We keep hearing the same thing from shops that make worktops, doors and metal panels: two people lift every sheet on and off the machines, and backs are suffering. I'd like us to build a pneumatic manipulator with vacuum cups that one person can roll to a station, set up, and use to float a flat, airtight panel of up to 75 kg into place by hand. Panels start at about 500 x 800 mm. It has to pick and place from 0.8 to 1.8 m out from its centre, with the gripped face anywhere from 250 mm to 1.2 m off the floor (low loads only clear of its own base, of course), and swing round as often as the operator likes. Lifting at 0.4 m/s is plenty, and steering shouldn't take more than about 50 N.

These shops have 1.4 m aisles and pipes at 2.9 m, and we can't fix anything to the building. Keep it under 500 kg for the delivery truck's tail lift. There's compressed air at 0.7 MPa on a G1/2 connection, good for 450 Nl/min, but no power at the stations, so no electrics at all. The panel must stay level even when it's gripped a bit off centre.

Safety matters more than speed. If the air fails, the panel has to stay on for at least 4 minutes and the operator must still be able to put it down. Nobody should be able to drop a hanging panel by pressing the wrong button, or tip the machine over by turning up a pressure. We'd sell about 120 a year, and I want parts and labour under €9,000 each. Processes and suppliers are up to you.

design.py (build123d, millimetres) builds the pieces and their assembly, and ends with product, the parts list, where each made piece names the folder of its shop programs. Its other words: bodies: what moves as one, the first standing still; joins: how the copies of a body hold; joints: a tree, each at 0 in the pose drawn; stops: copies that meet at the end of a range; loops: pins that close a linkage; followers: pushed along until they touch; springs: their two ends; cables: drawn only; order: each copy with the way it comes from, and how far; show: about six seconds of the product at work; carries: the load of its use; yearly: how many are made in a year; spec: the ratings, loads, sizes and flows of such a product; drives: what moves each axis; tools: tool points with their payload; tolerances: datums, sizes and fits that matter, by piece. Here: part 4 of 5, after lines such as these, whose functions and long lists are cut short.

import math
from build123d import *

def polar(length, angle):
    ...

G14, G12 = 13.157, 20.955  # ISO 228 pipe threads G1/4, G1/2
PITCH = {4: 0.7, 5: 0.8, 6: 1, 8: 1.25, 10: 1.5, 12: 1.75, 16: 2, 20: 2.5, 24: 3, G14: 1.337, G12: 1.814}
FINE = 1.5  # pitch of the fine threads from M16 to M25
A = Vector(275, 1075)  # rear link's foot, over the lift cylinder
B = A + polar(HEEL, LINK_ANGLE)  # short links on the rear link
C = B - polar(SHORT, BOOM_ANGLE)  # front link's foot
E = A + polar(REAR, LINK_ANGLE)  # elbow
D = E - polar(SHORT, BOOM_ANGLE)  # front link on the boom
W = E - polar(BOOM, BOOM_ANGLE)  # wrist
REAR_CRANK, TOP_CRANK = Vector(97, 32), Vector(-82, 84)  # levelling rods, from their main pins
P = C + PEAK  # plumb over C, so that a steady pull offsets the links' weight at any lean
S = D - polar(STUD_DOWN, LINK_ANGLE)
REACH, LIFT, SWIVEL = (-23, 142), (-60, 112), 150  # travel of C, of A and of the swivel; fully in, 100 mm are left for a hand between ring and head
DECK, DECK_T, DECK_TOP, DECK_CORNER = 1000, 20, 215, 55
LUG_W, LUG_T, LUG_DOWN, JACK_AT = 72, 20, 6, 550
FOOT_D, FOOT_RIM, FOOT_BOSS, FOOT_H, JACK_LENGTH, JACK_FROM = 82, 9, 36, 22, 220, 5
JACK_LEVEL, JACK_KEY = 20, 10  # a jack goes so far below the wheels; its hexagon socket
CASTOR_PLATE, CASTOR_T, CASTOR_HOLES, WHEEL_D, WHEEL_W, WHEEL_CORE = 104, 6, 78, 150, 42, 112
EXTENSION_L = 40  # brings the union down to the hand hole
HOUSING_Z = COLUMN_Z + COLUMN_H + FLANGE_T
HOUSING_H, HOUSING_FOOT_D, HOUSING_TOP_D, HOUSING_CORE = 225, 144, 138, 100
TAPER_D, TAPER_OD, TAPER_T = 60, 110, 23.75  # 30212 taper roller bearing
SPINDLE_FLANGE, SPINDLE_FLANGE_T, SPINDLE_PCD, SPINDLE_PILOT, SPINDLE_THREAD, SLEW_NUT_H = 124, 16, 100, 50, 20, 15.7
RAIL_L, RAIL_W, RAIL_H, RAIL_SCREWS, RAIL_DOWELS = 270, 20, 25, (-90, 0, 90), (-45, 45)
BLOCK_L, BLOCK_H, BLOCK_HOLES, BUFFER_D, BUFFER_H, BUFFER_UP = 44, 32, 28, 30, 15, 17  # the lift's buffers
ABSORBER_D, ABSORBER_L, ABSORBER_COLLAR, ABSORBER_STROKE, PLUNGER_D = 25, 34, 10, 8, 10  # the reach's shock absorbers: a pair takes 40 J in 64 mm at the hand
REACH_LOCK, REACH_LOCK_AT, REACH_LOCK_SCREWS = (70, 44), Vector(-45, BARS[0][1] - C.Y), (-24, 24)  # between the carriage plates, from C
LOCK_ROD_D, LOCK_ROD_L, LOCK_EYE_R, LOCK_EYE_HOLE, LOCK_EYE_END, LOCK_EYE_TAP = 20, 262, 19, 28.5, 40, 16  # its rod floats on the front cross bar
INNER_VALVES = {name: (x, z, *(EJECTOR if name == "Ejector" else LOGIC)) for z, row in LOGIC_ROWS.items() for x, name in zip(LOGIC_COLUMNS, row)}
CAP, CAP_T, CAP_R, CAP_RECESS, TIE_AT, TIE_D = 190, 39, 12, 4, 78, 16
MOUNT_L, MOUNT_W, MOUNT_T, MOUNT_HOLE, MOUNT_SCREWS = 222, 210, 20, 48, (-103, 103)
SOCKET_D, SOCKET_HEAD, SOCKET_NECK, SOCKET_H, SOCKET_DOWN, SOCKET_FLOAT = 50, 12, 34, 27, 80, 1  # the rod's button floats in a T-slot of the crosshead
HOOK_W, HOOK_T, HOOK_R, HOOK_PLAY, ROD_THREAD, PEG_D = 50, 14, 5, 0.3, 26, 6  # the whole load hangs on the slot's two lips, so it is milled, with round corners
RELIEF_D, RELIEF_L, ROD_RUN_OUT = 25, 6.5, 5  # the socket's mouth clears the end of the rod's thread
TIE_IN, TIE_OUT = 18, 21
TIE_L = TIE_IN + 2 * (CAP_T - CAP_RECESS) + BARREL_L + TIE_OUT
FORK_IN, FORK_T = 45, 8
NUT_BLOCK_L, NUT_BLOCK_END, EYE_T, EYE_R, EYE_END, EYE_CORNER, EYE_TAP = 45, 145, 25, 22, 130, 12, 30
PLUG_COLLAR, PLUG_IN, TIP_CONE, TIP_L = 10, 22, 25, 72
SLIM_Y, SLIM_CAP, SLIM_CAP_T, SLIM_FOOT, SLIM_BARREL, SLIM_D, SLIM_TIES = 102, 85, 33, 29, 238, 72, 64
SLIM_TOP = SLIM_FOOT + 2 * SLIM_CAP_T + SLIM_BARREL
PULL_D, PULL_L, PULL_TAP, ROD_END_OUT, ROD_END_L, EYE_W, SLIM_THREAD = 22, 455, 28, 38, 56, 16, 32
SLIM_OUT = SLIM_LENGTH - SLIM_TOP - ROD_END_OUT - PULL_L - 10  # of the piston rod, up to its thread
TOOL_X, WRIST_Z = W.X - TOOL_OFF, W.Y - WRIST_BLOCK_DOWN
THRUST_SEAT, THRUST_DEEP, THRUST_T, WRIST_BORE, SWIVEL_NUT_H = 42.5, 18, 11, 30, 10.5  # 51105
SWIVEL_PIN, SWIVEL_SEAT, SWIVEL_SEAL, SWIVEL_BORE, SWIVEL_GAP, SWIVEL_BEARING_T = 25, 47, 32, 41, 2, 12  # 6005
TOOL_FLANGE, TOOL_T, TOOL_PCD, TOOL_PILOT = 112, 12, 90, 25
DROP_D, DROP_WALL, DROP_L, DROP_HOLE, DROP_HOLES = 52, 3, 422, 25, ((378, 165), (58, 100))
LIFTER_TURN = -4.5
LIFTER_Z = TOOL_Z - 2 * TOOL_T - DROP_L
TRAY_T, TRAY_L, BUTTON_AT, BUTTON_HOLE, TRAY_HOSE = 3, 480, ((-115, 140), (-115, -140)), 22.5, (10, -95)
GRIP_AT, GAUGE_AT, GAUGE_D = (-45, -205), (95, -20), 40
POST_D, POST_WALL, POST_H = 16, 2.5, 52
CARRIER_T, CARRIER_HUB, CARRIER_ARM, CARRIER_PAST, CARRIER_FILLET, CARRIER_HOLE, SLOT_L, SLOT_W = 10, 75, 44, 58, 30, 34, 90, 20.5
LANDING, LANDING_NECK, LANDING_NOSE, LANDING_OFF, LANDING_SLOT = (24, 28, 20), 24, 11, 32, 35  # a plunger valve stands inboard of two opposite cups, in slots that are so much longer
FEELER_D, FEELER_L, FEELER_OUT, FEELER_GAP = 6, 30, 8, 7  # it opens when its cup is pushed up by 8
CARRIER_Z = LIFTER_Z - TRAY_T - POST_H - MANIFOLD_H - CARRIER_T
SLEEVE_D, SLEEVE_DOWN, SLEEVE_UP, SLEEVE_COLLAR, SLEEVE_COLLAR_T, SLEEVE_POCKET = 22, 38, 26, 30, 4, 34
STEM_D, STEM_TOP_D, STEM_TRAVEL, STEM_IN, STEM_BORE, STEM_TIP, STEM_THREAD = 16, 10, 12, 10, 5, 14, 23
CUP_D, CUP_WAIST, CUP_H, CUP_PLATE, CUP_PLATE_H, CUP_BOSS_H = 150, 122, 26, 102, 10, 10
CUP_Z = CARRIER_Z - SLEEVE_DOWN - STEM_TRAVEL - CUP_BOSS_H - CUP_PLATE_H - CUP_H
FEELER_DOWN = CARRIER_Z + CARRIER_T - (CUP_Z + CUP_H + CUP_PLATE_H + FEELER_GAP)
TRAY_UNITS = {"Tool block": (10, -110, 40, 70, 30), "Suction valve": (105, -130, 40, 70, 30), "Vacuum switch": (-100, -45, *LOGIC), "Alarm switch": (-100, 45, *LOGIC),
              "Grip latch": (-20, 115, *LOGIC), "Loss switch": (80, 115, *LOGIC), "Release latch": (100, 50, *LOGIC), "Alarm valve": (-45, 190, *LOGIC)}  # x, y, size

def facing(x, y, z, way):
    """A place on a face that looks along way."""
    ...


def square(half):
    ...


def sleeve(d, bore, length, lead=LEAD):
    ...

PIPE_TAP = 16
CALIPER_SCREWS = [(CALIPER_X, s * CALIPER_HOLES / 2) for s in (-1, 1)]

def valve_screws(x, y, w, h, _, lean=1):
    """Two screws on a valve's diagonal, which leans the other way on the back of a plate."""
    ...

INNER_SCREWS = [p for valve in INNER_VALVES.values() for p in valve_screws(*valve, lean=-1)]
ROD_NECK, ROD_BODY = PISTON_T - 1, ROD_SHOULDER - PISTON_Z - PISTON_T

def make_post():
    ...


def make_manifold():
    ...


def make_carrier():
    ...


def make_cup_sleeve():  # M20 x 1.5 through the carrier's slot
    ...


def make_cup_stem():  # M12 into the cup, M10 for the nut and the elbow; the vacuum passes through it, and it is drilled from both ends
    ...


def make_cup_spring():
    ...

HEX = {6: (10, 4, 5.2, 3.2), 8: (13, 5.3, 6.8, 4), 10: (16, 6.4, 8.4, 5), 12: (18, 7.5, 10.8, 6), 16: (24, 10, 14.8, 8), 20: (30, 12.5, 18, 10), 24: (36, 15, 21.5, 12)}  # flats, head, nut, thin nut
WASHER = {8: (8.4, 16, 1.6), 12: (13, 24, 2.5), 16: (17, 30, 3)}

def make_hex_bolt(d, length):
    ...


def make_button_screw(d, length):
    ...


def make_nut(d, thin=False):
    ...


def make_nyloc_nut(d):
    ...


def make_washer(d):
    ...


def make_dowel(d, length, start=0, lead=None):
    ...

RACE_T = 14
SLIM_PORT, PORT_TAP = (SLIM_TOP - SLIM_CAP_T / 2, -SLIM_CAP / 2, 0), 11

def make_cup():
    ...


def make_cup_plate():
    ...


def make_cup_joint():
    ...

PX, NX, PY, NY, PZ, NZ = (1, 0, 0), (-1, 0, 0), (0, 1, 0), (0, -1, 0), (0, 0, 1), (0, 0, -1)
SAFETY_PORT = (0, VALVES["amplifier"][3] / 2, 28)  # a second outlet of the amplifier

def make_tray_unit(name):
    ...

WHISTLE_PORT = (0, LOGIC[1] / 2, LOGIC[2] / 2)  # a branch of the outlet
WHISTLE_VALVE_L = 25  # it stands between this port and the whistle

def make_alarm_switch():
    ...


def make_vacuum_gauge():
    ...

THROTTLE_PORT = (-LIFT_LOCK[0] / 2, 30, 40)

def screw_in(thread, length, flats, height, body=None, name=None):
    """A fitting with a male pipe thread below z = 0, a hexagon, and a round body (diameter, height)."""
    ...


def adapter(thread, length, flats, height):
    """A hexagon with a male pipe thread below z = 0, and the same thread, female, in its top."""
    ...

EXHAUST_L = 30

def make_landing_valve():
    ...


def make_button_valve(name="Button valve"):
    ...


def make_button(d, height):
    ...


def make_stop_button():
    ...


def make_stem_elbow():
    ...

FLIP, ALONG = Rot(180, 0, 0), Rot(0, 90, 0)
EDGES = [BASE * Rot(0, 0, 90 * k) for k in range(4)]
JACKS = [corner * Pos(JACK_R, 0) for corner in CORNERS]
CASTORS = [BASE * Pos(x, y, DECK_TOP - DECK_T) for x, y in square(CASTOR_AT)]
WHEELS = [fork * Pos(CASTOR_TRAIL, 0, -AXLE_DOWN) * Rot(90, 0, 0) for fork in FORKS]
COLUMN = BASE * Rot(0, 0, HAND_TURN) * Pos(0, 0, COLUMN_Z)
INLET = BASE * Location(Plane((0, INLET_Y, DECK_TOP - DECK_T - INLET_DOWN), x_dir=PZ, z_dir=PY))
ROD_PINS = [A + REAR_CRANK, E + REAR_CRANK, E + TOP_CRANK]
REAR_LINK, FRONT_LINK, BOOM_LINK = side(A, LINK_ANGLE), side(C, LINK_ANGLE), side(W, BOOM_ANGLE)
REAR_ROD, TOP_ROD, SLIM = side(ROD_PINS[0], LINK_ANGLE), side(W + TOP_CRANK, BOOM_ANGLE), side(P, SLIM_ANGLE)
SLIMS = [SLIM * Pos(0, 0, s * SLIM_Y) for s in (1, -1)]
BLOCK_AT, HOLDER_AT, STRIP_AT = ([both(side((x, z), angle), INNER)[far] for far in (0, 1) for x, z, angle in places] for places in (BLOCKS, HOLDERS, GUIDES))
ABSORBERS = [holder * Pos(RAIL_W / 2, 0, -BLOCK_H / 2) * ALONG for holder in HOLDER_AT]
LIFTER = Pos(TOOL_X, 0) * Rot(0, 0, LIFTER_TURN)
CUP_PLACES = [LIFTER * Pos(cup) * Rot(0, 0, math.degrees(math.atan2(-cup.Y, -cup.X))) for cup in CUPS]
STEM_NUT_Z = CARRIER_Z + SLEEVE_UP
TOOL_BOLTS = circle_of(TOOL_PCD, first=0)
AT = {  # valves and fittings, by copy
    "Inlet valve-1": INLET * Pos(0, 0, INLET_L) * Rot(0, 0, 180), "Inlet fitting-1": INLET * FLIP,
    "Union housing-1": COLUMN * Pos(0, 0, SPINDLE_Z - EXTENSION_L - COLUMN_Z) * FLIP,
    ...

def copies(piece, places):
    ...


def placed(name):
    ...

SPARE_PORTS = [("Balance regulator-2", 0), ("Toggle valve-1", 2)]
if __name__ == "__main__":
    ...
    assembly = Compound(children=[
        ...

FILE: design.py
        *copies(make_post(), [LIFTER * Pos(p.X, p.Y, LIFTER_Z - TRAY_T - POST_H) for p in TOOL_BOLTS]),  # Post
        LIFTER * Pos(0, 0, CARRIER_Z + CARRIER_T) * make_manifold(),  # Manifold-1
        LIFTER * Pos(0, 0, CARRIER_Z) * make_carrier(),  # Carrier-1
        *copies(make_hex_bolt(10, 120), [LIFTER * Pos(p.X, p.Y, LIFTER_Z + TOOL_T) for p in TOOL_BOLTS]),  # Lifter bolt
        *copies(make_nyloc_nut(10), [LIFTER * Pos(p.X, p.Y, CARRIER_Z) * FLIP for p in TOOL_BOLTS]),  # Lifter nut
        AT["Vacuum filter-1"] * screw_in(G14, 9, 19, 6, (44, 42), "Vacuum filter"),  # Vacuum filter-1
        AT["Release valve-1"] * screw_in(G14, 9, 24, 38, (19, 62), "Release valve"),  # Release valve-1
        *copies(screw_in(G14, 9, 17, 6, name="Manifold fitting"), placed("Manifold fitting")),  # Manifold fitting
        AT["Tool block-1"] * make_tray_unit("Tool block"),  # Tool block-1
        AT["Suction valve-1"] * make_tray_unit("Suction valve"),  # Suction valve-1
        AT["Grip latch-1"] * make_tray_unit("Grip latch"),  # Grip latch-1
        AT["Loss switch-1"] * make_tray_unit("Loss switch"),  # Loss switch-1
        AT["Release latch-1"] * make_tray_unit("Release latch"),  # Release latch-1
        AT["Alarm valve-1"] * make_tray_unit("Alarm valve"),  # Alarm valve-1
        AT["Vacuum switch-1"] * make_tray_unit("Vacuum switch"),  # Vacuum switch-1
        AT["Alarm switch-1"] * make_alarm_switch(),  # Alarm switch-1
        AT["Alarm switch-1"] * facing(*WHISTLE_PORT, PY) * adapter(G14, 9, 19, WHISTLE_VALVE_L),  # Whistle valve-1
        AT["Alarm switch-1"] * facing(*WHISTLE_PORT, PY) * Pos(0, 0, WHISTLE_VALVE_L) * screw_in(G14, 9, 17, 6, (14, 30)),  # Whistle-1
        AT["Vacuum gauge-1"] * make_vacuum_gauge(),  # Vacuum gauge-1
        AT["Vacuum gauge-1"] * Pos(0, 0, -TRAY_T) * FLIP * sleeve(GAUGE_D + 10, GAUGE_D, 8, lead=1),  # Gauge nut-1
        *copies(make_button_screw(5, 12), [LIFTER * Pos(*p, LIFTER_Z) for unit in TRAY_UNITS.values() for p in valve_screws(*unit)]),  # Tray screw
        *copies(make_button_valve(), placed("Button valve")),  # Button valve
        *copies(make_button(28, 9), [place * Pos(0, 0, TRAY_T) for place in placed("Button valve")[:2]]),  # Button
        AT["Button valve-3"] * Pos(0, 0, TRAY_T) * make_button(26, 3.5),  # Grip button-1
        AT["Stop valve-1"] * make_button_valve("Stop valve"),  # Stop valve-1
        AT["Stop valve-1"] * Pos(0, 0, TRAY_T) * make_stop_button(),  # Stop button-1
        *copies(make_landing_valve(), placed("Landing valve")),  # Landing valve
        *copies(make_dowel(FEELER_D, FEELER_L, -FEELER_DOWN), placed("Landing valve")),  # Feeler
        *copies(make_washer(16), [place * Pos(0, 0, -CARRIER_T) * FLIP for place in placed("Landing valve")]),  # Landing washer
        *copies(make_nut(16, thin=True), [place * Pos(0, 0, -CARRIER_T - WASHER[16][2]) * FLIP for place in placed("Landing valve")]),  # Landing nut
        *copies(make_cup_sleeve(), [cup * Pos(0, 0, CARRIER_Z) for cup in CUP_PLACES]),  # Cup sleeve
        *copies(make_nut(20, thin=True), [cup * Pos(0, 0, CARRIER_Z + CARRIER_T) for cup in CUP_PLACES]),  # Sleeve nut
        *copies(make_cup_spring(), [cup * Pos(0, 0, CARRIER_Z - SLEEVE_DOWN + STEM_IN) for cup in CUP_PLACES]),  # Cup spring
        *copies(make_cup_stem(), [cup * Pos(0, 0, CARRIER_Z - SLEEVE_DOWN - STEM_TRAVEL) for cup in CUP_PLACES]),  # Cup stem
        *copies(make_nyloc_nut(10), [cup * Pos(0, 0, STEM_NUT_Z) for cup in CUP_PLACES]),  # Stem nut
        *copies(make_stem_elbow(), placed("Stem elbow")),  # Stem elbow
        *copies(make_cup_joint(), [cup * Pos(0, 0, CUP_Z + CUP_H + CUP_PLATE_H) for cup in CUP_PLACES]),  # Cup joint
        *copies(make_cup_plate(), [cup * Pos(0, 0, CUP_Z + CUP_H) for cup in CUP_PLACES]),  # Cup plate
        *copies(make_cup(), [cup * Pos(0, 0, CUP_Z) for cup in CUP_PLACES]),  # Cup
    ])


# ================================================================ the product
def nos(name, *numbers):
    return [f"{name}-{k}" for k in numbers]


def span(name, last, first=1):
    return nos(name, *range(first, last + 1))


def one(*names):
    return [f"{name}-1" for name in names]


def each(k, *names):
    return [f"{name}-{k}" for name in names]


def pair(k, *names):
    """Near and far copy at the k-th pin."""
    return [f"{name}-{n}" for name in names for n in (2 * k - 1, 2 * k)]


def spot(point, out=0):
    return [point.X, -out, point.Y]


def where(place, *point):
    return list((place * Pos(*point)).position)


def toward(place, *way):
    return list((place * Pos(*way)).position - place.position)


ORANGE, ZINC, BRIGHT, BLACK = "#f06a10 paint", "zinc steel", "steel", "black paint"
S235, S355, C45, FREE, SHAFT, ALU, BRONZE = "mild steel S235", "structural steel S355", "steel C45", "free-cutting steel 11SMnPb30", "hardened shaft steel", "aluminium 6061-T6", "phosphor bronze"


def thread(d, start, end, male=True, pitch=None):
    return {"male": male, "d": d, "pitch": pitch or PITCH[d], "from": list(start), "to": list(end)}


def z_thread(d, start, end, male=True, pitch=None):
    return thread(d, (0, 0, start), (0, 0, end), male, pitch)


def made(material, finish, *names, **more):
    return {name: {"folder": name.lower().replace(" ", "_"), "material": material, "finish": finish, **more} for name in names}


def unit(name, finish, material, grams, *threads, **more):
    return {"bought": name, "finish": finish, "material": material, "grams": grams, **({"threads": list(threads)} if threads else {}), **more}


CASTOR, TAPER, SLIM_UNIT = "swivel castor 150 mm, polyurethane, 300 kg", "taper roller bearing 30212", "tie-rod air cylinder, 63 bore, 200 stroke, M16 x 1.5 rod thread, rear eye with spherical bearing"
FILTER, REGULATOR, CUP = "filter regulator G1/2, 40 um, lockable, with gauge", "precision relieving regulator, panel mount, 0.8 MPa", "vacuum cup 150 mm with ball joint"
DOUBLE_ROW, THRUST, BUTTON = "double-row ball bearing 3004-2RS, 20 x 42 x 16", "thrust ball bearing 51105", "3/2 push-button air valve, 22 mm"
UNION, ABSORBER = "rotary air union G1/2, 12 mm tube", "self-compensating shock absorber M25 x 1.5, 8 mm stroke, 20 J, with stop collar"
REACH_CLAMP = "rod lock with its 20 mm rod, spring applied, air released, 2.5 kN"
PLUNGER_VALVE, EMERGENCY = "3/2 plunger air valve, normally closed, M16 x 1.5 neck, 1 mm to open, 4 mm overtravel", "3/2 emergency-stop air valve, 22 mm, latching mushroom head"
FASTENERS = {
    "ISO4035 M20": ["Jack nut"], "ISO4017 M10x16": ["Castor bolt"], "ISO7089 M16": ["Foot washer", "Tie washer", "Landing washer"], "ISO4017 M16x40": ["Foot bolt"],
    "ISO7089 M12": ["Housing washer"], "ISO4017 M12x40": ["Housing bolt"], "ISO10642 M6x16": ["Disc screw"], "ISO4762 M10x35": ["Floor screw"],
    "ISO4762 M8x35": ["Caliper screw"], "ISO10642 M6x40": ["Block screw"], "ISO2338 10x30": ["Frame dowel"], "ISO4017 M12x30": ["Frame bolt"], "ISO2338 6x24": ["Rail dowel"], "ISO4762 M8x25": ["Guide screw"],
    "ISO7380 M5x10": ["Panel screw", "Hatch screw"], "ISO4762 M6x14": ["Bracket screw"], "ISO4762 M5x60": ["Amplifier screw"], "ISO4762 M5x30": ["Selector screw", "Valve screw"],
    "ISO4762 M5x45": ["Regulator screw"], "ISO4762 M5x35": ["Distributor screw"], "ISO4035 M12x0.75": ["Toggle nut"], "ISO7040 M12": ["Stud nut"], "ISO4035 M16x1.5": ["Pull nut", "Landing nut"],
    "ISO4762 M6x30": ["Flange screw"], "ORING 167x3": ["Barrel seal"], "ISO4032 M16": ["Tie nut", "Adjuster nut"], "ORING 146x5": ["Piston seal"],
    "ORING 24x2": ["Neck seal"], "ISO4035 M24": ["Piston nut"], "ISO10642 M8x25": ["Pad screw"], "ISO4762 M8x65": ["Lift lock screw"],
    "ISO4017 M10x20": ["Pin bolt"], "ROD M16x100": ["Adjuster stud"], "ISO7089 M8": ["Eye washer"], "ISO7040 M8": ["Eye nut"], "ISO7040 M10": ["Stem nut", "Lifter nut"],
    "ISO7380 M8x20": ["Wrist screw", "Reach lock screw"], "ISO10642 M6x60": ["Swivel screw"], "BEARING 6005": ["Swivel inner ring", "Swivel outer ring"],
    "ISO7380 M10x22": ["Tool screw"], "ISO4017 M10x120": ["Lifter bolt"], "ISO7380 M5x12": ["Tray screw"], "ISO4035 M20x1.5": ["Sleeve nut"],
}
PIECES = {
    **made(S235, ORANGE, "Deck", "Rim bar", "Lug", "Push handle", "Foot flange", "Column", "Gusset", "Middle flange", "Head floor", "Side plate", "Cross bar",
           "Buffer block", "Cylinder flange", "Top tube", "Rod plug", "Rod cheek", "Nut block", "Rod eye", "Rear rod", "Pull rod", "Wrist plate",
           "Tool flange", "Drop tube", "Ring half", "Rod tip", "Inlet socket", "Union stay", "Absorber block"),
    **made(S355, ORANGE, "Rear tube", "Front tube", "Boom tube", "Eye cheek", "Toe cheek", "Foot cheek", "Boom cheek", "Short link", "Carriage plate", "Elbow plate", "Crosshead",
           "Front fork", "Rear fork", "Tray"),
    **made("steel DC01", ORANGE, "Front panel", "Rear panel", "Near cover", "Far cover", "Hatch"),
    **made("cast iron", ORANGE, "Slew housing"),
    **made(C45, ORANGE, "Swivel spindle"),
    **made(C45, BRIGHT, "Slew spindle", "Rail"),
    **made(C45, "chrome", "Piston rod"),
    **made(C45, ZINC, "Tie rod", "Stud", "Rod socket"),
    **made(S235, "blackened steel", "Brake disc"),
    **made(S235, ZINC, "Valve plate", "Post", "Lock eye"),
    **made("stainless spring steel 301", "stainless steel", "Wear strip"),
    **made(SHAFT, BRIGHT, "Axle", "Lift axle", "Pivot pin", "Heel pin", "Rod pin"),
    **made(FREE, ZINC, "Jack foot", "Pin washer", "Rod washer", "Cup sleeve", "Cup stem"),
    **made(FREE, "blackened steel", "Bearing spacer", "Fork ring", "Elbow spacer", "Crosshead spacer", "Roller spacer", "Guide spacer", "Eye spacer",
           "Link spacer", "Heel ring", "Carriage spacer", "Fork bush"),
    **made(BRONZE, "bronze", "Axle pad", "Rod bush", "Eye bush", "Short bush", "Gland bush", "Gland ring"),
    **made(ALU, BLACK, "Top cap", "Bottom cap"),
    **made(ALU, "#7d7a38 anodised aluminium", "Barrel"),
    **made(ALU, "aluminium", "Piston", "Manifold", "Carrier"),
    **made(ALU, ORANGE, "Wrist block", "Swivel housing"),
    **made("stainless steel 304", "stainless steel", "Cup spring"),
    **{name: {"bought": size} for size, names in FASTENERS.items() for name in names},
    "Castor plate": unit(CASTOR, ZINC, "steel", 700), "Castor fork": unit(CASTOR, ZINC, "steel", 700),
    "Castor wheel": unit(CASTOR, "grey plastic", "PA6", 450), "Castor tyre": unit(CASTOR, "#8c1a14 plastic", "polyurethane", 400),
    "Jack screw": unit("levelling spindle M20 x 220 with 10 mm hexagon socket", ZINC, "steel", 450, z_thread(20, 0, -JACK_LENGTH)),
    "Inlet valve": unit("self-venting shut-off ball valve G1/2 with coupling plug", "brass", "brass", 220, z_thread(G12, 0, -13)),
    "Slew cone": unit(TAPER, BRIGHT, "bearing steel", 600), "Slew cup": unit(TAPER, BRIGHT, "bearing steel", 290),
    "Slew seal": unit("shaft seal 80 x 110 x 10", "black rubber", "rubber NBR", 70),
    "Slew locknut": unit("self-locking slotted nut GUK, M60 x 2", ZINC, "steel", 200, z_thread(TAPER_D, 0, SLEW_NUT_H, False, 2)),
    "Slew nipple": unit("flush grease nipple DIN 3405 A, M6", ZINC, "steel", 2, z_thread(6, 0, -6)),
    "Grease ring": unit("Nilos ring 30212 AV", ZINC, "steel", 18),
    "Union extension": unit("extension G1/2 male to female, 40 mm", "brass", "brass", 130, z_thread(G12, 0, -12), z_thread(G12, EXTENSION_L, EXTENSION_L - 14, False)),
    "Rotary union": unit(UNION, BRIGHT, "steel", 90, z_thread(G12, 0, -12)), "Union housing": unit(UNION, "aluminium", "aluminium", 110),
    **{name: unit("push-in fitting G1/2, 12 mm tube", "brass", "brass", 45, z_thread(G12, 0, -12)) for name in ("Inlet fitting", "Spindle fitting")},
    "Brake caliper": unit("disc brake caliper, spring applied, air released, 250 N m", "blackened steel", "aluminium", 2200, *[thread(8, (0, y, 0), (0, y, -18), False) for _, y in CALIPER_SCREWS]),
    "Buffer": unit("polyurethane buffer 30 x 15 with M8 stud", "black plastic", "polyurethane", 25, z_thread(8, 0, 4 - RAIL_W)),
    "Absorber": unit(ABSORBER, "blackened steel", "steel", 140, z_thread(ABSORBER_D, 0, -ABSORBER_L, pitch=FINE)), "Plunger": unit(ABSORBER, "chrome", "steel", 15),
    "Cover grommet": unit("grommet for an 18 mm hole", "black rubber", "rubber", 2),
    "Tube grommet": unit("grommet for a 25 mm hole", "black rubber", "rubber", 3),
    "Window trim": unit("edge trim for 12 mm plate, cut to length", "black rubber", "rubber", 40),
    "Tube insert": unit("ribbed insert for 70 x 50 x 3 tube, with a 16 mm hose grip", "black rubber", "rubber", 10),
    "Boom insert": unit("open ribbed insert for 70 x 50 x 4 tube", "black rubber", "rubber", 6),
    "Air tank": unit("air reservoir 1.75 l, 1 MPa, with inlet check valve and drain cock", "aluminium", "aluminium", 700),
    "Reserve tank": unit("air reservoir 1.75 l, 1 MPa, with drain cock", "aluminium", "aluminium", 700),
    "Vacuum tank": unit("vacuum reservoir 1.75 l", "aluminium", "aluminium", 650),
    "Amplifier": unit("pilot-operated relieving regulator G1/2, 1 MPa", "aluminium", "aluminium", 750, thread(G12, SAFETY_PORT, Vector(SAFETY_PORT) + Vector(NY) * PIPE_TAP, False)),
    "Selector": unit("3/2 air-piloted valve, spring return", "aluminium", "aluminium", 130),
    "Safety valve": unit("safety valve G1/2, sealed at 0.42 MPa", "brass", "brass", 110, z_thread(G12, 0, -12)),
    **{name: unit(bought, "aluminium", "aluminium", 130) for name, bought in (
        ("Trip valve", "3/2 pressure sequence valve, open over 0.45 MPa at its pilot"), ("Lowering gate", "3/2 pressure sequence valve, open over 0.3 MPa at its pilot"),
        ("Run valve", "3/2 air-piloted valve, normally closed"), ("Unlock gate", "3/2 air-piloted valve, normally closed"), ("Cut-off valve", "3/2 air-piloted valve, normally open"),
        ("Overspeed valve", "3/2 low-pressure diaphragm valve, normally open, vents over 2 kPa at its pilot"), ("Shuttle valve", "shuttle valve, 4 mm tube"),
        ("Lowering valve", "2/2 air-piloted poppet valve, normally closed, with a silenced 2 mm orifice"))},
    "Ejector": unit("vacuum ejector, 45 Nl/min, with check valve, silencer and pneumatic air-saving control, -75 to -85 kPa", "aluminium", "aluminium", 250),
    "Arm regulator": unit("relieving regulator G1/4, 0.8 MPa", "aluminium", "aluminium", 260),
    "Distributor": unit("air distributor block with inlet check valve and multi-tube connector", "aluminium", "aluminium", 200),
    "Balance regulator": unit(REGULATOR, "aluminium", "aluminium", 200, z_thread(28, 0, 14, pitch=1)), "Balance knob": unit(REGULATOR, "#7a140e plastic", "ABS", 12),
    "Panel nut": unit("panel nut M28 x 1", "black plastic", "acetal (POM)", 8, z_thread(28, 0, 11, False, 1)),
    "Toggle valve": unit("3/2 toggle air valve, detented, panel mount", "chrome", "brass", 90, z_thread(12, 0, 10, pitch=0.75)),
    "Rod seal": unit("rod seal 40 x 52 x 7", "black rubber", "rubber NBR", 8),
    "Wiper": unit("rod wiper 40 x 48 x 7", "black rubber", "rubber NBR", 5),
    "Lift lock": unit("rod lock for a 40 mm rod, spring applied, released by 0.3 MPa of air, 9 kN both ways", "aluminium", "aluminium", 3200, thread(G14, THROTTLE_PORT, Vector(THROTTLE_PORT) + Vector(PX) * PORT_TAP, False)),
    "Lock throttle": unit("one-way throttle G1/4, meter-in, 4 mm tube", "chrome", "brass", 25, z_thread(G14, 0, -9)),
    "Quick exhaust": unit("quick-exhaust valve G1/4 with silencer", "chrome", "brass", 80, z_thread(G14, 0, -9), z_thread(G14, EXHAUST_L, EXHAUST_L - PORT_TAP, False)),
    "Sense elbow": unit("push-in swivel elbow G1/2, 6 mm tube", "chrome", "brass", 45, z_thread(G12, 0, -10)),
    "Blanking plug": unit("blanking plug for a 4 mm push-in port", "black plastic", "PBT", 1),
    "Reach lock": unit(REACH_CLAMP, "aluminium", "aluminium", 800, *[thread(8, (x, 0, s * FORK_IN), (x, 0, s * (FORK_IN - 16)), False) for x in REACH_LOCK_SCREWS for s in (-1, 1)]),
    "Lock rod": unit(REACH_CLAMP, "chrome", "steel", 660, z_thread(12, 0, 2 - LOCK_EYE_TAP)),
    "Silencer": unit("exhaust throttle G1/2 with sintered silencer", "chrome", "brass", 35, z_thread(G12, 0, -10)),
    "Blocking valve": unit("pilot-operated blocking valve G1/2 with flow limiter", "black plastic", "aluminium", 160, z_thread(G12, 0, -12)),
    "Filter regulator": unit(FILTER, "aluminium", "aluminium", 420), "Filter knob": unit(FILTER, "dark grey plastic", "ABS", 15), "Gauge": unit(FILTER, "white plastic", "ABS", 50),
    "Wear band": unit("split guide band 160 x 157 x 10", "white plastic", "PTFE", 25, flexible=True),
    "Glide ring": unit("low-friction piston ring 160 x 156 x 6.3", "dark grey plastic", "PTFE", 14, flexible=True),
    "Roller shim": unit("shim ring DIN 988, 20 x 28 x 1", BRIGHT, "steel", 2),
    "Track roller": unit("track roller NATR20-PP, 20 x 47 x 25", BRIGHT, "bearing steel", 250),
    "Pivot inner ring": unit(DOUBLE_ROW, BRIGHT, "bearing steel", 30), "Pivot outer ring": unit(DOUBLE_ROW, BRIGHT, "bearing steel", 65),
    "Slim foot": unit(SLIM_UNIT, BLACK, "aluminium", 500), "Slim barrel": unit(SLIM_UNIT, "aluminium", "aluminium", 900),
    "Slim head": unit(SLIM_UNIT, BLACK, "aluminium", 450, thread(G14, SLIM_PORT, Vector(SLIM_PORT) + Vector(PY) * PORT_TAP, False)),
    "Slim rod": unit(SLIM_UNIT, "chrome", "steel", 900, thread(16, (SLIM_TOP + SLIM_OUT, 0, 0), (SLIM_TOP + SLIM_OUT + SLIM_THREAD, 0, 0), pitch=FINE)),
    "Rod end": unit("rod end, 12 bore, M12 male", ZINC, "steel", 90, thread(12, (-ROD_END_OUT, 0, 0), (-ROD_END_L, 0, 0))),
    "Hose tee": unit("push-in Y connector, 6 mm tube", "black plastic", "PBT", 15),
    "Port check": unit("blocking fitting G1/4, 6 mm tube, shuts when its supply falls under 0.25 MPa", "chrome", "brass", 40, z_thread(G14, 0, -9)),
    "Grease nipple": unit("grease nipple DIN 71412 A, M6", ZINC, "steel", 4, z_thread(6, 0, -6)),
    "Cable tie": unit("cable tie 5 mm", "grey plastic", "PA6", 1, flexible=True),
    "Swivel seal": unit("shaft seal 32 x 47 x 7", "black rubber", "rubber NBR", 12),
    "Thrust seat ring": unit(THRUST, BRIGHT, "bearing steel", 28), "Thrust shaft ring": unit(THRUST, BRIGHT, "bearing steel", 28),
    "Swivel locknut": unit("self-locking slotted nut GUK, M25 x 1.5", ZINC, "steel", 40, z_thread(SWIVEL_PIN, 0, SWIVEL_NUT_H, False, FINE)),
    "Stop pin": unit("hardened dowel pin ISO 8734, 10 x 20", BRIGHT, "bearing steel", 12),
    "Vacuum filter": unit("vacuum filter G1/4 with check valve", "#2a5caa plastic", "PC", 70, z_thread(G14, 0, -9)),
    "Release valve": unit("2/2 air-piloted vacuum-breaking valve G1/4, normally closed, with inlet filter", "brass", "brass", 110, z_thread(G14, 0, -9)),
    "Whistle": unit("air whistle G1/4, 2 Nl/min", "brass", "brass", 25, z_thread(G14, 0, -9)),
    "Whistle valve": unit("sequence valve G1/4, male to female, open over 0.35 MPa", "chrome", "brass", 50, z_thread(G14, 0, -9), z_thread(G14, WHISTLE_VALVE_L, WHISTLE_VALVE_L - PORT_TAP, False)),
    "Vacuum gauge": unit("vacuum gauge 40 mm, panel mount", "chrome", "brass", 70, z_thread(GAUGE_D, 0, -15, pitch=FINE)),
    "Gauge nut": unit("panel nut M40 x 1.5", "black plastic", "acetal (POM)", 8, z_thread(GAUGE_D, 0, 8, False, FINE)),
    "Manifold fitting": unit("push-in fitting G1/4, 8 mm tube", "chrome", "brass", 20, z_thread(G14, 0, -9)),
    **{name: unit(bought, "aluminium", "aluminium", grams, *[thread(5, (x, y, TRAY_UNITS[name][4]), (x, y, 0), False) for x, y in valve_screws(0, 0, *TRAY_UNITS[name][2:])])
       for name, bought, grams in (("Tool block", "terminal block for the multi-tube", 180), ("Suction valve", "2/2 air-piloted vacuum valve, normally open", 180),
                                   ("Vacuum switch", "3/2 vacuum-piloted valve, open beyond -60 kPa", 110), ("Alarm switch", "3/2 vacuum-piloted valve, shut beyond -40 kPa", 110),
                                   ("Loss switch", "3/2 vacuum-piloted valve, changes over at -3 kPa", 110), ("Alarm valve", "3/2 air-piloted valve, normally open", 110),
                                   ("Grip latch", "3/2 air memory valve, reset dominant", 110), ("Release latch", "3/2 air memory valve, reset dominant", 110))},
    "Landing valve": unit(PLUNGER_VALVE, "aluminium", "aluminium", 60, z_thread(16, 0, -LANDING_NECK, pitch=FINE)), "Feeler": unit(PLUNGER_VALVE, "chrome", "steel", 7),
    "Stop valve": unit(EMERGENCY, "black plastic", "PA6", 60, z_thread(22, 0, -10, False, 1)), "Stop button": unit(EMERGENCY, "red plastic", "ABS", 25, z_thread(22, 0, -TRAY_T - 8, pitch=1)),
    "Button valve": unit(BUTTON, "#8c1a14 plastic", "PA6", 60, z_thread(22, 0, -10, False, 1)), "Button": unit(BUTTON, "white plastic", "ABS", 10, z_thread(22, 0, -TRAY_T - 8, pitch=1)),
    "Grip button": unit(BUTTON, "chrome", "brass", 25, z_thread(22, 0, -TRAY_T - 8, pitch=1)),
    "Stem elbow": unit("push-in elbow, M10 female, 8 mm tube", "chrome", "brass", 25, z_thread(10, 0, 9, False)),
    "Cup joint": unit(CUP, "chrome", "steel", 40, z_thread(12, -CUP_PLATE_H, CUP_BOSS_H - 2.5, False)), "Cup plate": unit(CUP, BLACK, "aluminium", 160), "Cup": unit(CUP, "black rubber", "rubber NBR", 200),
}

PLANNED = {  # threads between made pieces, and those for threaded rod
    "Piston rod": [z_thread(24, ROD_NECK + ROD_BODY + ROD_RUN_OUT, ROD_NECK + ROD_BODY + ROD_THREAD), z_thread(24, 0, 17)], "Rod socket": [z_thread(24, RELIEF_L, SOCKET_H, False)],
    "Tie rod": [z_thread(16, 0, 30), z_thread(16, TIE_L - TIE_IN - 2, TIE_L)], "Cylinder flange": [thread(16, (x, y, 0), (x, y, MOUNT_T), False) for x, y in square(TIE_AT)],
    "Pull rod": [z_thread(12, PULL_L / 2, PULL_L / 2 - PULL_TAP, False), z_thread(16, -PULL_L / 2, PULL_TAP - PULL_L / 2, False, FINE)],
    "Lug": [z_thread(20, 0, LUG_T, False)], "Jack foot": [z_thread(20, 0, FOOT_H, False)], "Rod plug": [z_thread(16, -PLUG_COLLAR, PLUG_IN, False)],
    "Rod eye": [thread(16, (EYE_END, 0, EYE_T / 2), (EYE_END - EYE_TAP, 0, EYE_T / 2), False)],
    "Rod tip": [z_thread(16, -TIP_CONE - TIP_L, -TIP_CONE - 6, pitch=FINE)], "Nut block": [z_thread(16, 0, NUT_BLOCK_L, False, FINE)],
    "Absorber block": [thread(ABSORBER_D, (-RAIL_W / 2, 0, -BLOCK_H / 2), (RAIL_W / 2, 0, -BLOCK_H / 2), False, FINE)],
}
for name, threads in PLANNED.items():
    PIECES[name]["threads"] = threads
PIECES["Panel screw"]["finish"] = ZINC
PIECES["Alarm switch"]["threads"].append(thread(G14, WHISTLE_PORT, Vector(WHISTLE_PORT) + Vector(NY) * PORT_TAP, False))

BODIES = {
    "base": ["Deck-1"],
    **{f"jack {k}": each(k, "Jack screw", "Jack foot", "Jack nut") for k in range(1, 5)},
    **{f"castor {k}": each(k, "Castor fork") for k in range(1, 5)},
    **{f"wheel {k}": each(k, "Castor wheel", "Castor tyre") for k in range(1, 5)},
    "head": one("Slew spindle", "Grease ring", "Slew locknut", "Union extension", "Rotary union", "Spindle fitting", "Head floor", "Brake caliper", "Front panel", "Rear panel", "Near cover",
                "Far cover", "Valve plate", "Air tank", "Reserve tank", "Amplifier", "Safety valve", "Selector", "Arm regulator", *INNER_VALVES, "Distributor", "Cylinder flange", "Top cap", "Gland bush", "Rod seal",
                "Gland ring", "Lift lock", "Wiper", "Quick exhaust", "Lock throttle", "Lock rod", "Lock eye", "Barrel", "Bottom cap", "Silencer", "Sense elbow",
                "Blocking valve", "Filter regulator", "Filter knob", "Gauge")
    + pair(1, "Slew cone", "Caliper screw", "Side plate", "Window trim", "Cross bar", "Amplifier screw", "Selector screw", "Regulator screw", "Distributor screw", "Balance regulator",
           "Balance knob", "Panel nut", "Toggle valve", "Toggle nut", "Blanking plug", "Vacuum tank", "Barrel seal")
    + [copy for k in range(1, 5) for copy in each(k, "Buffer block", "Buffer", "Absorber block", "Absorber", "Wear strip", "Flange screw", "Lift lock screw", "Tie rod", "Tie washer",
                                                  "Tie nut", "Frame dowel")]
    + span("Floor screw", 8) + span("Frame bolt", 10) + span("Rail", 8) + span("Rail dowel", 16) + span("Guide screw", 32) + span("Block screw", 8)
    + span("Panel screw", 24) + span("Cover grommet", 3) + span("Bracket screw", 14) + span("Valve screw", len(INNER_SCREWS)),
    **{f"plunger {k}": each(k, "Plunger") for k in range(1, 5)},
    "crosshead": one("Crosshead", "Rod socket", "Piston", "Piston seal", "Glide ring", "Wear band", "Neck seal", "Piston rod", "Piston nut", "Rod bush")
    + pair(1, "Lift axle", "Crosshead spacer", "Roller spacer", "Guide spacer", "Pivot inner ring") + span("Roller shim", 4) + span("Track roller", 4) + span("Axle pad", 4) + span("Pad screw", 4),
    "carriage": one("Carriage spacer", "Reach lock") + pair(1, "Axle", "Carriage plate", "Stud", "Stud nut", "Eye washer", "Eye nut") + span("Roller shim", 8, 5) + span("Reach lock screw", 4)
    + pair(3, "Track roller", "Axle pad", "Pad screw", "Pivot inner ring") + pair(4, "Track roller", "Axle pad", "Pad screw") + pair(2, "Fork ring", "Heel ring"),
    "rear link": ["Rear tube-1", "Pivot inner ring-13"] + pair(1, "Foot cheek", "Rear fork", "Elbow spacer", "Tube insert") + span("Pivot outer ring", 4) + ["Pivot pin-2"]
    + pair(5, "Pivot inner ring") + pair(2, "Fork bush", "Pin washer", "Pin bolt"),
    "short links": one("Heel pin", "Link spacer", "Short bush") + pair(1, "Short link", "Fork ring", "Heel ring") + pair(2, "Pivot inner ring") + pair(5, "Axle pad", "Pad screw"),
    "front link": one("Front tube", "Pivot pin", "Bearing spacer") + pair(1, "Toe cheek", "Front fork", "Fork bush", "Pin washer", "Pin bolt") + pair(3, "Pivot outer ring")
    + pair(4, "Pivot inner ring") + pair(2, "Stud", "Stud nut", "Eye washer", "Eye nut"),
    "boom": ["Boom tube-1"] + pair(1, "Boom cheek", "Eye cheek", "Boom insert") + span("Pivot outer ring", 12, 7),
    "elbow plate": ["Elbow plate-1", "Pivot outer ring-13"] + nos("Rod bush", 2, 3),
    "rear rod": one("Rear rod", "Hose tee", "Cable tie") + span("Rod cheek", 4) + span("Rod pin", 2) + span("Rod washer", 4) + span("Pin bolt", 12, 9),
    "top rod": one("Top tube", "Nut block", "Rod tip", "Rod plug", "Adjuster nut", "Adjuster stud", "Rod eye", "Eye bush") + ["Rod pin-3"] + pair(3, "Rod cheek", "Rod washer") + pair(7, "Pin bolt"),
    **{f"slim cylinder {k}": each(k, "Slim foot", "Slim barrel", "Slim head", "Port check") for k in (1, 2)},
    **{f"pull rod {k}": each(k, "Slim rod", "Pull nut", "Pull rod", "Rod end") for k in (1, 2)},
    "wrist": one("Wrist block", "Grease nipple", "Swivel housing", "Swivel seal", "Thrust seat ring") + pair(1, "Wrist plate", "Swivel outer ring", "Eye spacer") + span("Wrist screw", 6)
    + span("Swivel screw", 4) + nos("Pivot pin", 3, 4) + ["Bearing spacer-2"] + pair(3, "Fork bush") + pair(6, "Pivot inner ring") + span("Pin washer", 8, 5) + span("Pin bolt", 8, 5),
    "lifter": one("Swivel spindle", "Thrust shaft ring", "Swivel locknut", "Stop pin", "Drop tube", "Tray", "Manifold", "Carrier", "Vacuum filter", "Release valve", *TRAY_UNITS, "Whistle valve", "Whistle",
                  "Vacuum gauge", "Gauge nut", "Grip button", "Stop valve", "Stop button")
    + pair(1, "Swivel inner ring", "Tool flange", "Tube grommet", "Ring half", "Button", "Landing valve", "Landing washer", "Landing nut")
    + span("Button valve", 3) + span("Tray screw", 2 * len(TRAY_UNITS))
    + [copy for k in range(1, 5) for copy in each(k, "Tool screw", "Post", "Lifter bolt", "Lifter nut", "Manifold fitting", "Cup sleeve", "Sleeve nut", "Cup spring")],
    **{f"cup {k}": each(k, "Cup stem", "Stem nut", "Stem elbow", "Cup joint", "Cup plate", "Cup") for k in range(1, 5)},
    **{f"feeler {k}": each(k, "Feeler") for k in (1, 2)},
}


def joined(how, first, others):
    return [[first, other, how] for other in others]


JOINS = [  # welds are MIG fillets; screws, studs, rods and the piston's and jacks' nuts are set with threadlocker, and air threads with sealant, which aren't listed
    *joined("weld", "Deck-1", span("Rim bar", 4) + span("Lug", 4) + one("Push handle", "Inlet socket")),
    *joined("weld", "Column-1", one("Foot flange", "Middle flange") + span("Gusset", 4)), *joined("weld", "Foot flange-1", span("Gusset", 4)), ["Hatch-1", "Union stay-1", "weld"],
    *joined("press", "Slew housing-1", pair(1, "Slew cup") + ["Slew seal-1"]),
    *[[f"Rail dowel-{k + 1}", f"Side plate-{k // 8 + 1}", "press"] for k in range(16)], *[[f"Frame dowel-{k + 1}", f"Side plate-{k // 2 + 1}", "press"] for k in range(4)],
    *joined("press", "Rear tube-1", pair(1, "Tube insert")), *joined("press", "Boom tube-1", pair(1, "Boom insert")),
    *[[f"Wear strip-{k + 1}", f"Side plate-{k // 2 + 1}", "glue"] for k in range(4)],
    *[[f"{first}-{k}", f"{second}-{k}", "press"] for k in (1, 2) for first, second in (("Balance regulator", "Balance knob"), ("Slim barrel", "Slim head"))],  # as sold: a knob on its stem, a head under tie rods
    ["Top cap-1", "Barrel seal-1", "press"], ["Bottom cap-1", "Barrel seal-2", "press"], ["Piston-1", "Piston seal-1", "press"],  # O-rings squeezed in their grooves
    *[[valve, f"Blanking plug-{k}", "press"] for k, (valve, _) in enumerate(SPARE_PORTS, 1)],  # pushed into the port's collet
    ["Top cap-1", "Gland bush-1", "press"], ["Lift lock-1", "Wiper-1", "press"],
    *joined("weld", "Rear tube-1", pair(1, "Foot cheek", "Rear fork")), *joined("weld", "Front tube-1", pair(1, "Toe cheek", "Front fork")),
    *joined("weld", "Boom tube-1", pair(1, "Boom cheek", "Eye cheek")),
    *[[ring, seat, "press"] for k, name in enumerate(("Foot", "Foot", "Toe", "Boom", "Boom", "Eye"), 1) for ring, seat in zip(pair(k, "Pivot outer ring"), pair(1, f"{name} cheek"))],
    *[[link, stay, "press"] for link in pair(1, "Short link") for stay in one("Link spacer", "Short bush")], ["Crosshead-1", "Rod bush-1", "press"], ["Rod eye-1", "Eye bush-1", "press"],
    *[[bush, plate, "press"] for bush, plate in zip(span("Fork bush", 6) + pair(1, "Eye spacer"), pair(1, "Front fork", "Rear fork", "Wrist plate", "Wrist plate"))],
    *joined("press", "Elbow plate-1", ["Pivot outer ring-13"] + nos("Rod bush", 2, 3)),
    *joined("weld", "Rear rod-1", span("Rod cheek", 4)), *joined("weld", "Nut block-1", pair(3, "Rod cheek")), *joined("weld", "Top tube-1", one("Rod tip", "Rod plug")),
    *joined("tie", "Cable tie-1", one("Rear rod", "Hose tee")),
    *joined("press", "Swivel housing-1", pair(1, "Swivel outer ring") + ["Swivel seal-1"]),
    *joined("press", "Swivel spindle-1", pair(1, "Swivel inner ring") + ["Stop pin-1"]),
    *joined("weld", "Drop tube-1", pair(1, "Tool flange")), *joined("weld", "Tray-1", pair(1, "Ring half")), ["Ring half-1", "Ring half-2", "weld"],
]


def hinge(name, on, moves, point, out=0, **more):
    return {"name": name, "type": "hinge", "on": on, "moves": moves, "at": spot(point, out), "axis": NY, **more}


def pinned(first, second, point, out=0):
    return {"between": [first, second], "at": spot(point, out), "axis": NY}


JACK_TURNS = [360 * mm / PITCH[20] for mm in (-JACK_LEVEL, DECK_TOP - LUG_DOWN - LUG_T - FOOT_H - HEX[20][3])]
JOINTS = [  # the hand works slew, reach and swivel; fully in and fully down, the cups come to rest on the deck before the buffers meet
    {"name": "slew", "type": "hinge", "on": "base", "moves": "head", "at": [0, 0, HOUSING_Z + HOUSING_H / 2], "axis": PZ},
    {"name": "lift", "type": "slide", "on": "head", "moves": "crosshead", "at": spot(A), "axis": PZ, "range": LIFT},
    {"name": "reach", "type": "slide", "on": "head", "moves": "carriage", "at": spot(C), "axis": PX, "range": REACH, "holds_by": one("Reach lock", "Lock rod")},  # with the lock open, the slim cylinders balance it
    *[{"name": f"plunger {k}", "type": "slide", "on": "head", "moves": f"plunger {k}", "at": where(place, 0, 0, 0), "axis": toward(place, *NZ), "range": [0, ABSORBER_STROKE]} for k, place in enumerate(ABSORBERS, 1)],
    hinge("shoulder", "crosshead", "rear link", A), hinge("heel", "rear link", "short links", B), hinge("elbow", "rear link", "boom", E),
    hinge("front foot", "carriage", "front link", C), hinge("elbow level", "rear link", "elbow plate", E),
    hinge("rear rod", "crosshead", "rear rod", ROD_PINS[0]), hinge("top rod", "elbow plate", "top rod", ROD_PINS[2]), hinge("wrist pitch", "boom", "wrist", W),
    {"name": "swivel", "type": "hinge", "on": "wrist", "moves": "lifter", "at": [TOOL_X, 0, WRIST_Z], "axis": PZ, "range": [-SWIVEL - LIFTER_TURN, SWIVEL - LIFTER_TURN]},
    *[hinge(f"slim pivot {k}", "carriage", f"slim cylinder {k}", P, s * SLIM_Y) for k, s in ((1, 1), (2, -1))],
    *[{"name": f"slim stroke {k}", "type": "slide", "on": f"slim cylinder {k}", "moves": f"pull rod {k}", "at": where(slim, SLIM_TOP, 0, 0), "axis": toward(slim, *PX)} for k, slim in enumerate(SLIMS, 1)],
    *[{"name": f"cup travel {k}", "type": "slide", "on": "lifter", "moves": f"cup {k}", "at": where(cup, 0, 0, CARRIER_Z), "axis": PZ, "range": [0, STEM_TRAVEL]} for k, cup in enumerate(CUP_PLACES, 1)],  # a stem can also turn as far as its hose lets it
    *[{"name": f"feeler {k}", "type": "slide", "on": "lifter", "moves": f"feeler {k}", "at": where(place, 0, 0, FEELER_OUT - FEELER_DOWN), "axis": PZ, "range": [0, STEM_TRAVEL - FEELER_GAP]}
      for k, place in enumerate(placed("Landing valve"), 1)],
    *[{"name": f"jack {k}", "type": "screw", "on": "base", "moves": f"jack {k}", "at": where(jack, 0, 0, DECK_TOP), "axis": PZ, "pitch": PITCH[20], "range": JACK_TURNS} for k, jack in enumerate(JACKS, 1)],
    *[{"name": f"castor {k}", "type": "hinge", "on": "base", "moves": f"castor {k}", "at": where(castor, 0, 0, -CASTOR_T - RACE_T), "axis": PZ} for k, castor in enumerate(CASTORS, 1)],
    *[{"name": f"wheel {k}", "type": "hinge", "on": f"castor {k}", "moves": f"wheel {k}", "at": where(wheel, 0, 0, 0), "axis": toward(wheel, *PZ)} for k, wheel in enumerate(WHEELS, 1)],
]
LOOPS = [pinned("short links", "carriage", C), pinned("front link", "boom", D), pinned("rear rod", "elbow plate", ROD_PINS[1]), pinned("top rod", "wrist", W + TOP_CRANK),
         *[pinned(f"pull rod {k}", "front link", S, s * SLIM_Y) for k, s in ((1, 1), (2, -1))]]
STOPS = [{"joint": joint, "at": at, "between": between} for joint, at, between in (
    ("reach", REACH[0], ["Track roller-7", "Absorber-1"]), ("reach", REACH[1], ["Track roller-5", "Absorber-2"]),
    ("lift", LIFT[0], ["Track roller-3", "Buffer-1"]), ("lift", LIFT[1], ["Track roller-1", "Buffer-2"]),
    ("swivel", SWIVEL - LIFTER_TURN, ["Stop pin-1", "Swivel housing-1"]), ("swivel", -SWIVEL - LIFTER_TURN, ["Stop pin-1", "Swivel housing-1"]),
    *[(f"jack {k}", JACK_TURNS[1], each(k, "Lug", "Jack nut")) for k in range(1, 5)],
    *[(f"cup travel {k}", at, each(k, "Cup sleeve", name)) for k in range(1, 5) for at, name in ((0, "Stem nut"), (STEM_TRAVEL, "Cup joint"))])]
FOLLOWERS = [{"joint": f"plunger {k}", "between": [f"Plunger-{k}", f"Track roller-{n}"], "toward": -1} for k, n in enumerate((7, 5, 8, 6), 1)]
FOLLOWERS += [{"joint": f"feeler {k}", "between": [f"Feeler-{k}", f"Cup plate-{2 * k - 1}"], "toward": -1} for k in (1, 2)]


def put(names, way=None, travel=60, **more):
    return {"put": [names] if isinstance(names, str) else names, **({"from": list(way), "travel": travel} if way else {}), **more}


def singly(names, way, travel=60):
    return [put(name, way, travel) for name in names]


def sides(k, *names, travel=60):
    """Each near copy from the near side, each far copy from the far side."""
    return [put(copy, way, travel) for name in names for copy, way in zip(pair(k, name), (NY, PY))]


def group(name, *steps):
    return {"group": name, "steps": list(steps)}


def bearings(k, spacer=None):
    near, far = ([f"Pivot {ring} ring-{n}" for ring in ("inner", "outer")] for n in (2 * k - 1, 2 * k))
    return [put(far, PY), *([put(f"Bearing spacer-{spacer}", NY, 100)] if spacer else []), put(near, NY)]


def pin_up(k):
    return [put(f"Pivot pin-{k}", NY, 130), *sides(k, "Pin washer", "Pin bolt")]


def rod_pin_up(k):
    return [put(f"Rod pin-{k}", NY, 80), *sides(k, "Rod washer"), *sides(k + 4, "Pin bolt")]


def side_group(name, far):
    inward, outward = (NY, PY) if far else (PY, NY)
    ends = (2 * far + 1, 2 * far + 2)
    return group(name, put(f"Side plate-{far + 1}"), put(f"Window trim-{far + 1}", outward, 20), put(span("Rail", 4 * far + 4, 4 * far + 1), inward), put(pair(far + 1, "Wear strip"), inward),
                 *[step for k in ends for step in (group(f"stop {k}", put(f"Buffer block-{k}"), put(f"Buffer-{k}", toward(BLOCK_AT[k - 1], *PX), 30)), put(f"@stop {k}", inward))],
                 *[step for k in ends for step in (group(f"absorber {k}", put(f"Absorber block-{k}"), put(each(k, "Absorber", "Plunger"), toward(ABSORBERS[k - 1], *PZ))), put(f"@absorber {k}", inward))],
                 put(span("Rail dowel", 8 * far + 8, 8 * far + 1), outward), put(span("Guide screw", 16 * far + 16, 16 * far + 1), outward), put(span("Block screw", 4 * far + 4, 4 * far + 1), inward))


def from_inside(k, name):
    return [put(copy, way, 20) for copy, way in zip(pair(k, name), (PY, NY))]


UP_LINK, DOWN_LINK, UP_BOOM, DOWN_BOOM = (toward(frame, *way) for frame in (REAR_LINK, BOOM_LINK) for way in (PX, NX))
UP_SLIM = toward(SLIM, *PX)
ORDER = [
    group("trolley", put("Deck-1"), *[put(f"Rim bar-{k}", NZ) for k in range(1, 5)], *[put(f"Lug-{k}", toward(jack, *PX)) for k, jack in enumerate(JACKS, 1)], put("Push handle-1", PZ),
          put("Inlet socket-1", NZ), put("Inlet valve-1", toward(INLET, *PZ)), put("Inlet fitting-1", toward(INLET, *NZ)),
          *[put(each(k, "Castor plate", "Castor fork", "Castor wheel", "Castor tyre"), NZ) for k in range(1, 5)],
          *[put(f"Castor bolt-{4 * c + k}", path=[[0, 0, -27], toward(castor, x, y, 0)]) for c, castor in enumerate(CASTORS) for k, (x, y) in enumerate(square(CASTOR_PLATE), 1)],
          *[step for k in range(1, 5) for step in (group(f"jack {k}", put(f"Jack screw-{k}"), put(f"Jack nut-{k}", NZ), put(f"Jack foot-{k}", NZ)), put(f"@jack {k}", NZ))]),
    put("@trolley"),
    group("pedestal", put("Foot flange-1"), put("Column-1", PZ), *[put(f"Gusset-{k}", toward(edge, *PX), 140) for k, edge in enumerate(EDGES, 1)], put("Middle flange-1", PZ)),
    put("@pedestal", PZ), put(span("Foot washer", 4), PZ), put(span("Foot bolt", 4), PZ),
    group("slew", put("Slew housing-1"), put(pair(1, "Slew nipple"), toward(COLUMN, *PX), 20), put(each(1, "Slew cone", "Slew cup"), PZ), put("Slew seal-1", PZ), *singly(pair(1, "Brake disc"), PZ),
          put(span("Disc screw", 8), PZ), put("Slew spindle-1", PZ, 260), put(each(2, "Slew cone", "Slew cup"), NZ), *singly(one("Grease ring", "Slew locknut", "Union extension"), NZ),
          put(one("Rotary union", "Union housing"), NZ), put("Spindle fitting-1", PZ)),
    put("@slew", PZ, 140), *singly(span("Housing washer", 4) + span("Housing bolt", 4), PZ),
    group("hatch", put("Hatch-1"), put("Union stay-1", toward(COLUMN, *NX))), put("@hatch", toward(COLUMN, *PX), 110), put(pair(1, "Hatch screw"), toward(COLUMN, *PX)),
    put("Head floor-1", PZ), put(span("Floor screw", 8), PZ), put("Brake caliper-1", PX, 100), put(pair(1, "Caliper screw"), PZ), put("Distributor-1", PZ), put(pair(1, "Distributor screw"), PZ),
    side_group("far side", 1), put("@far side", PY), put(pair(2, "Frame dowel"), PY), put(nos("Frame bolt", 7, 8), PY), put(pair(1, "Cross bar"), NY), put("Frame bolt-10", PY),
    group("piston", put("Piston rod-1"), put("Neck seal-1", NZ), put("Piston-1", NZ), put("Piston nut-1", NZ), *[put(ring, in_place="opened") for ring in one("Piston seal", "Glide ring", "Wear band")]),
    group("cylinder", put("Top cap-1"), put("Gland bush-1", NZ), put("Rod seal-1", PZ), put("Gland ring-1", PZ), put("Barrel seal-1", NZ), put("@piston", NZ, 220), put("Cylinder flange-1", PZ, 190),
          put("Barrel-1", NZ, 230), put("Barrel seal-2", NZ), put("Bottom cap-1", NZ), put(span("Tie rod", 4), NZ, 340), put(span("Tie washer", 4), NZ), put(span("Tie nut", 4), NZ),
          put("Lift lock-1", PZ, 180), put(span("Lift lock screw", 4), PZ, 80), put("Wiper-1", PZ, 110), put("Rod socket-1", PZ), *singly(one("Quick exhaust", "Lock throttle"), NX, 20),
          put("Silencer-1", NY), put("Sense elbow-1", PY), put("Blocking valve-1", PX)),
    put("@cylinder", NY, 250), *singly(nos("Flange screw", 3, 4), NZ, 320),
    group("rear link", put("Rear tube-1"), *sides(1, "Foot cheek", "Rear fork"), *from_inside(2, "Fork bush"), put("Tube insert-1", DOWN_LINK, 20), put("Tube insert-2", UP_LINK, 20)),
    group("front link", put("Front tube-1"), *sides(1, "Toe cheek", "Front fork"), *from_inside(1, "Fork bush"), *sides(2, "Stud"), *from_inside(2, "Stud nut")),
    group("crosshead", put("Crosshead-1"), put("Rod bush-1", NY)),
    group("rear rod", put("Rear rod-1"), *sides(1, "Rod cheek"), *sides(2, "Rod cheek"), put("Hose tee-1", NY), put("Cable tie-1", in_place="tied")),
    *[group(f"carriage plate {k}", put(f"Carriage plate-{k}"), put(f"Stud-{k}", out), put(f"Stud nut-{k}", inward)) for k, out, inward in ((1, NY, PY), (2, PY, NY))],
    group("short links", put("Short link-2"), put(one("Link spacer", "Short bush"), NY), put("Short link-1", NY)),
    group("reach lock", put(one("Reach lock", "Lock rod")), put("Lock eye-1", NX, 30)),
    group("linkage", put("@rear link"), put("@crosshead", DOWN_LINK, 150), *sides(1, "Crosshead spacer"), *bearings(1), put("@short links", DOWN_BOOM, 100), *sides(1, "Heel ring"), *bearings(2),
          put("Heel pin-1", NY, 130), *sides(1, "Fork ring"), *sides(5, "Axle pad", "Pad screw"), put("@front link", toward(REAR_LINK, *PY), 100), *sides(2, "Heel ring"), *bearings(3),
          put(pair(1, "Lift axle") + ["Axle-1"], NY, 200), *sides(2, "Fork ring"), put("@carriage plate 2", PY), put("Axle-2", NY, 200), put("Carriage spacer-1", NY, 150), put("@reach lock", NY, 150),
          put(pair(2, "Reach lock screw"), PY), put("@carriage plate 1", NY), put(pair(1, "Reach lock screw"), NY),
          *sides(1, "Roller spacer", "Guide spacer"), *[step for k in (1, 2, 3, 4) for step in sides(k, "Roller shim", "Track roller", "Axle pad", "Pad screw")],
          put("@rear rod", UP_LINK, 100), *rod_pin_up(1)),
    put("@linkage", NY, 300), side_group("near side", 0), put("@near side", NY, 100), put(pair(1, "Frame dowel"), NY), put(nos("Frame bolt", 2, 3, 5), NY), *singly(nos("Flange screw", 1, 2), NZ, 320),
    group("front panel", put("Front panel-1"), *[put(each(k, "Balance regulator", "Balance knob"), PX) for k in (1, 2)], put(pair(1, "Toggle valve"), PX), put(pair(1, "Panel nut", "Toggle nut"), NX),
          put(pair(1, "Blanking plug"), PX, 20)),
    put("@front panel", NX, 100), put(nos("Frame bolt", 1, 4) + span("Panel screw", 4), NY), put(nos("Frame bolt", 6, 9) + span("Panel screw", 8, 5), PY),
    put(one("Filter regulator", "Filter knob", "Gauge"), NY), put(nos("Bracket screw", 11, 12), NY),
    group("elbow plate", put("Elbow plate-1"), put(each(13, "Pivot inner ring", "Pivot outer ring"), NY), put(nos("Rod bush", 2, 3), NY)),
    group("boom", put("Boom tube-1"), *sides(1, "Boom cheek", "Eye cheek"), put("Boom insert-1", DOWN_BOOM, 20), put("Boom insert-2", UP_BOOM, 20), put("@elbow plate", PZ, 120), *sides(1, "Elbow spacer"), *bearings(4, 1), *bearings(5), *bearings(6, 2)),
    put("@boom", UP_LINK, 150), *pin_up(1), *pin_up(2), *rod_pin_up(2),
    group("spindle", put("Swivel spindle-1"), put("Stop pin-1", PZ)),
    *[group(f"wrist plate {k}", put(f"Wrist plate-{k}"), put([f"Fork bush-{k + 4}", f"Eye spacer-{k}"], inward)) for k, inward in ((1, PY), (2, NY))],
    group("wrist", put("Swivel housing-1"), put(each(1, "Swivel inner ring", "Swivel outer ring"), PZ), put(each(2, "Swivel inner ring", "Swivel outer ring"), NZ), put("Swivel seal-1", NZ),
          put("Wrist block-1", PZ), put(span("Swivel screw", 4), PZ, 80), put("@spindle", NZ, 140), put(one("Thrust seat ring", "Thrust shaft ring"), PZ),
          put("Swivel locknut-1", PZ), put("Grease nipple-1", NX, 20), put("@wrist plate 1", NY), put("@wrist plate 2", PY), put(span("Wrist screw", 3), NY), put(span("Wrist screw", 6, 4), PY)),
    put("@wrist", NX, 150), *pin_up(3),
    group("clevis", put("Nut block-1"), *sides(3, "Rod cheek")),
    group("adjuster", put("Rod eye-1"), put("Eye bush-1", NY), put("Adjuster stud-1", UP_BOOM), put("Adjuster nut-1", UP_BOOM, 90)),
    group("top rod", put("Top tube-1"), put("Rod tip-1", UP_BOOM), put("Rod plug-1", DOWN_BOOM), put("@clevis", UP_BOOM), put("@adjuster", DOWN_BOOM)),
    put("@top rod", toward(BOOM_LINK, *PY), 120), *pin_up(4), *rod_pin_up(3),
    *[step for k, out in ((1, NY), (2, PY)) for step in (
        group(f"slim {k}", put(each(k, "Slim foot", "Slim barrel", "Slim head", "Slim rod")), put(f"Port check-{k}", toward(SLIM, *NY), 20), put(f"Pull nut-{k}", UP_SLIM), put(f"Pull rod-{k}", UP_SLIM), put(f"Rod end-{k}", UP_SLIM)),
        put(f"@slim {k}", out, 100))],
    *sides(1, "Eye washer", "Eye nut"), *sides(2, "Eye washer", "Eye nut"),
    group("drop tube", put("Drop tube-1"), put("Tool flange-1", PZ), put("Tool flange-2", NZ), *[put(f"Tube grommet-{k}", toward(LIFTER, *polar(1, turn)), 20) for k, (_, turn) in enumerate(DROP_HOLES, 1)]),
    put("@drop tube", NZ), *singly(span("Tool screw", 4), NZ),
    group("alarm", put("Alarm switch-1"), put("Whistle valve-1", toward(LIFTER, *PY), 20), put("Whistle-1", toward(LIFTER, *PY), 20)),
    group("ring", put("Tray-1"), put("Ring half-1", PZ), put("Ring half-2", PZ), put("@alarm", NZ),
          put(one(*[name for name in TRAY_UNITS if name != "Alarm switch"], "Stop valve") + span("Button valve", 3), NZ),
          put(span("Tray screw", 2 * len(TRAY_UNITS)) + pair(1, "Button") + one("Grip button", "Stop button", "Vacuum gauge"), PZ), put("Gauge nut-1", NZ)),
    group("cup frame", put("Carrier-1"), put(span("Cup sleeve", 4), NZ), put(span("Sleeve nut", 4), PZ), put(span("Cup spring", 4), NZ), put(span("Cup stem", 4), NZ, 110),
          *[put(each(k, "Landing valve", "Feeler"), PZ, 80) for k in (1, 2)], put(pair(1, "Landing washer"), NZ), put(pair(1, "Landing nut"), NZ),
          put(span("Stem nut", 4), PZ), put(span("Stem elbow", 4), PZ), *[put(each(k, "Cup joint", "Cup plate", "Cup"), NZ) for k in range(1, 5)],
          put("Manifold-1", PZ), put("Vacuum filter-1", PZ), put("Release valve-1", NZ), *[put(f"Manifold fitting-{k}", toward(place, *PZ), 30) for k, place in enumerate(placed("Manifold fitting"), 1)],
          put(span("Post", 4), PZ), put("@ring", PZ)),
    put("@cup frame", NZ), *singly(span("Lifter bolt", 4), PZ, 130), *singly(span("Lifter nut", 4), NZ, 20),
    group("valves", put("Valve plate-1"), put(one("Amplifier", "Selector", "Arm regulator"), NY), put(pair(1, "Amplifier screw", "Selector screw", "Regulator screw"), NY, 80),
          put("Safety valve-1", PZ), put(one(*INNER_VALVES), PY), put(span("Valve screw", len(INNER_SCREWS)), PY)),
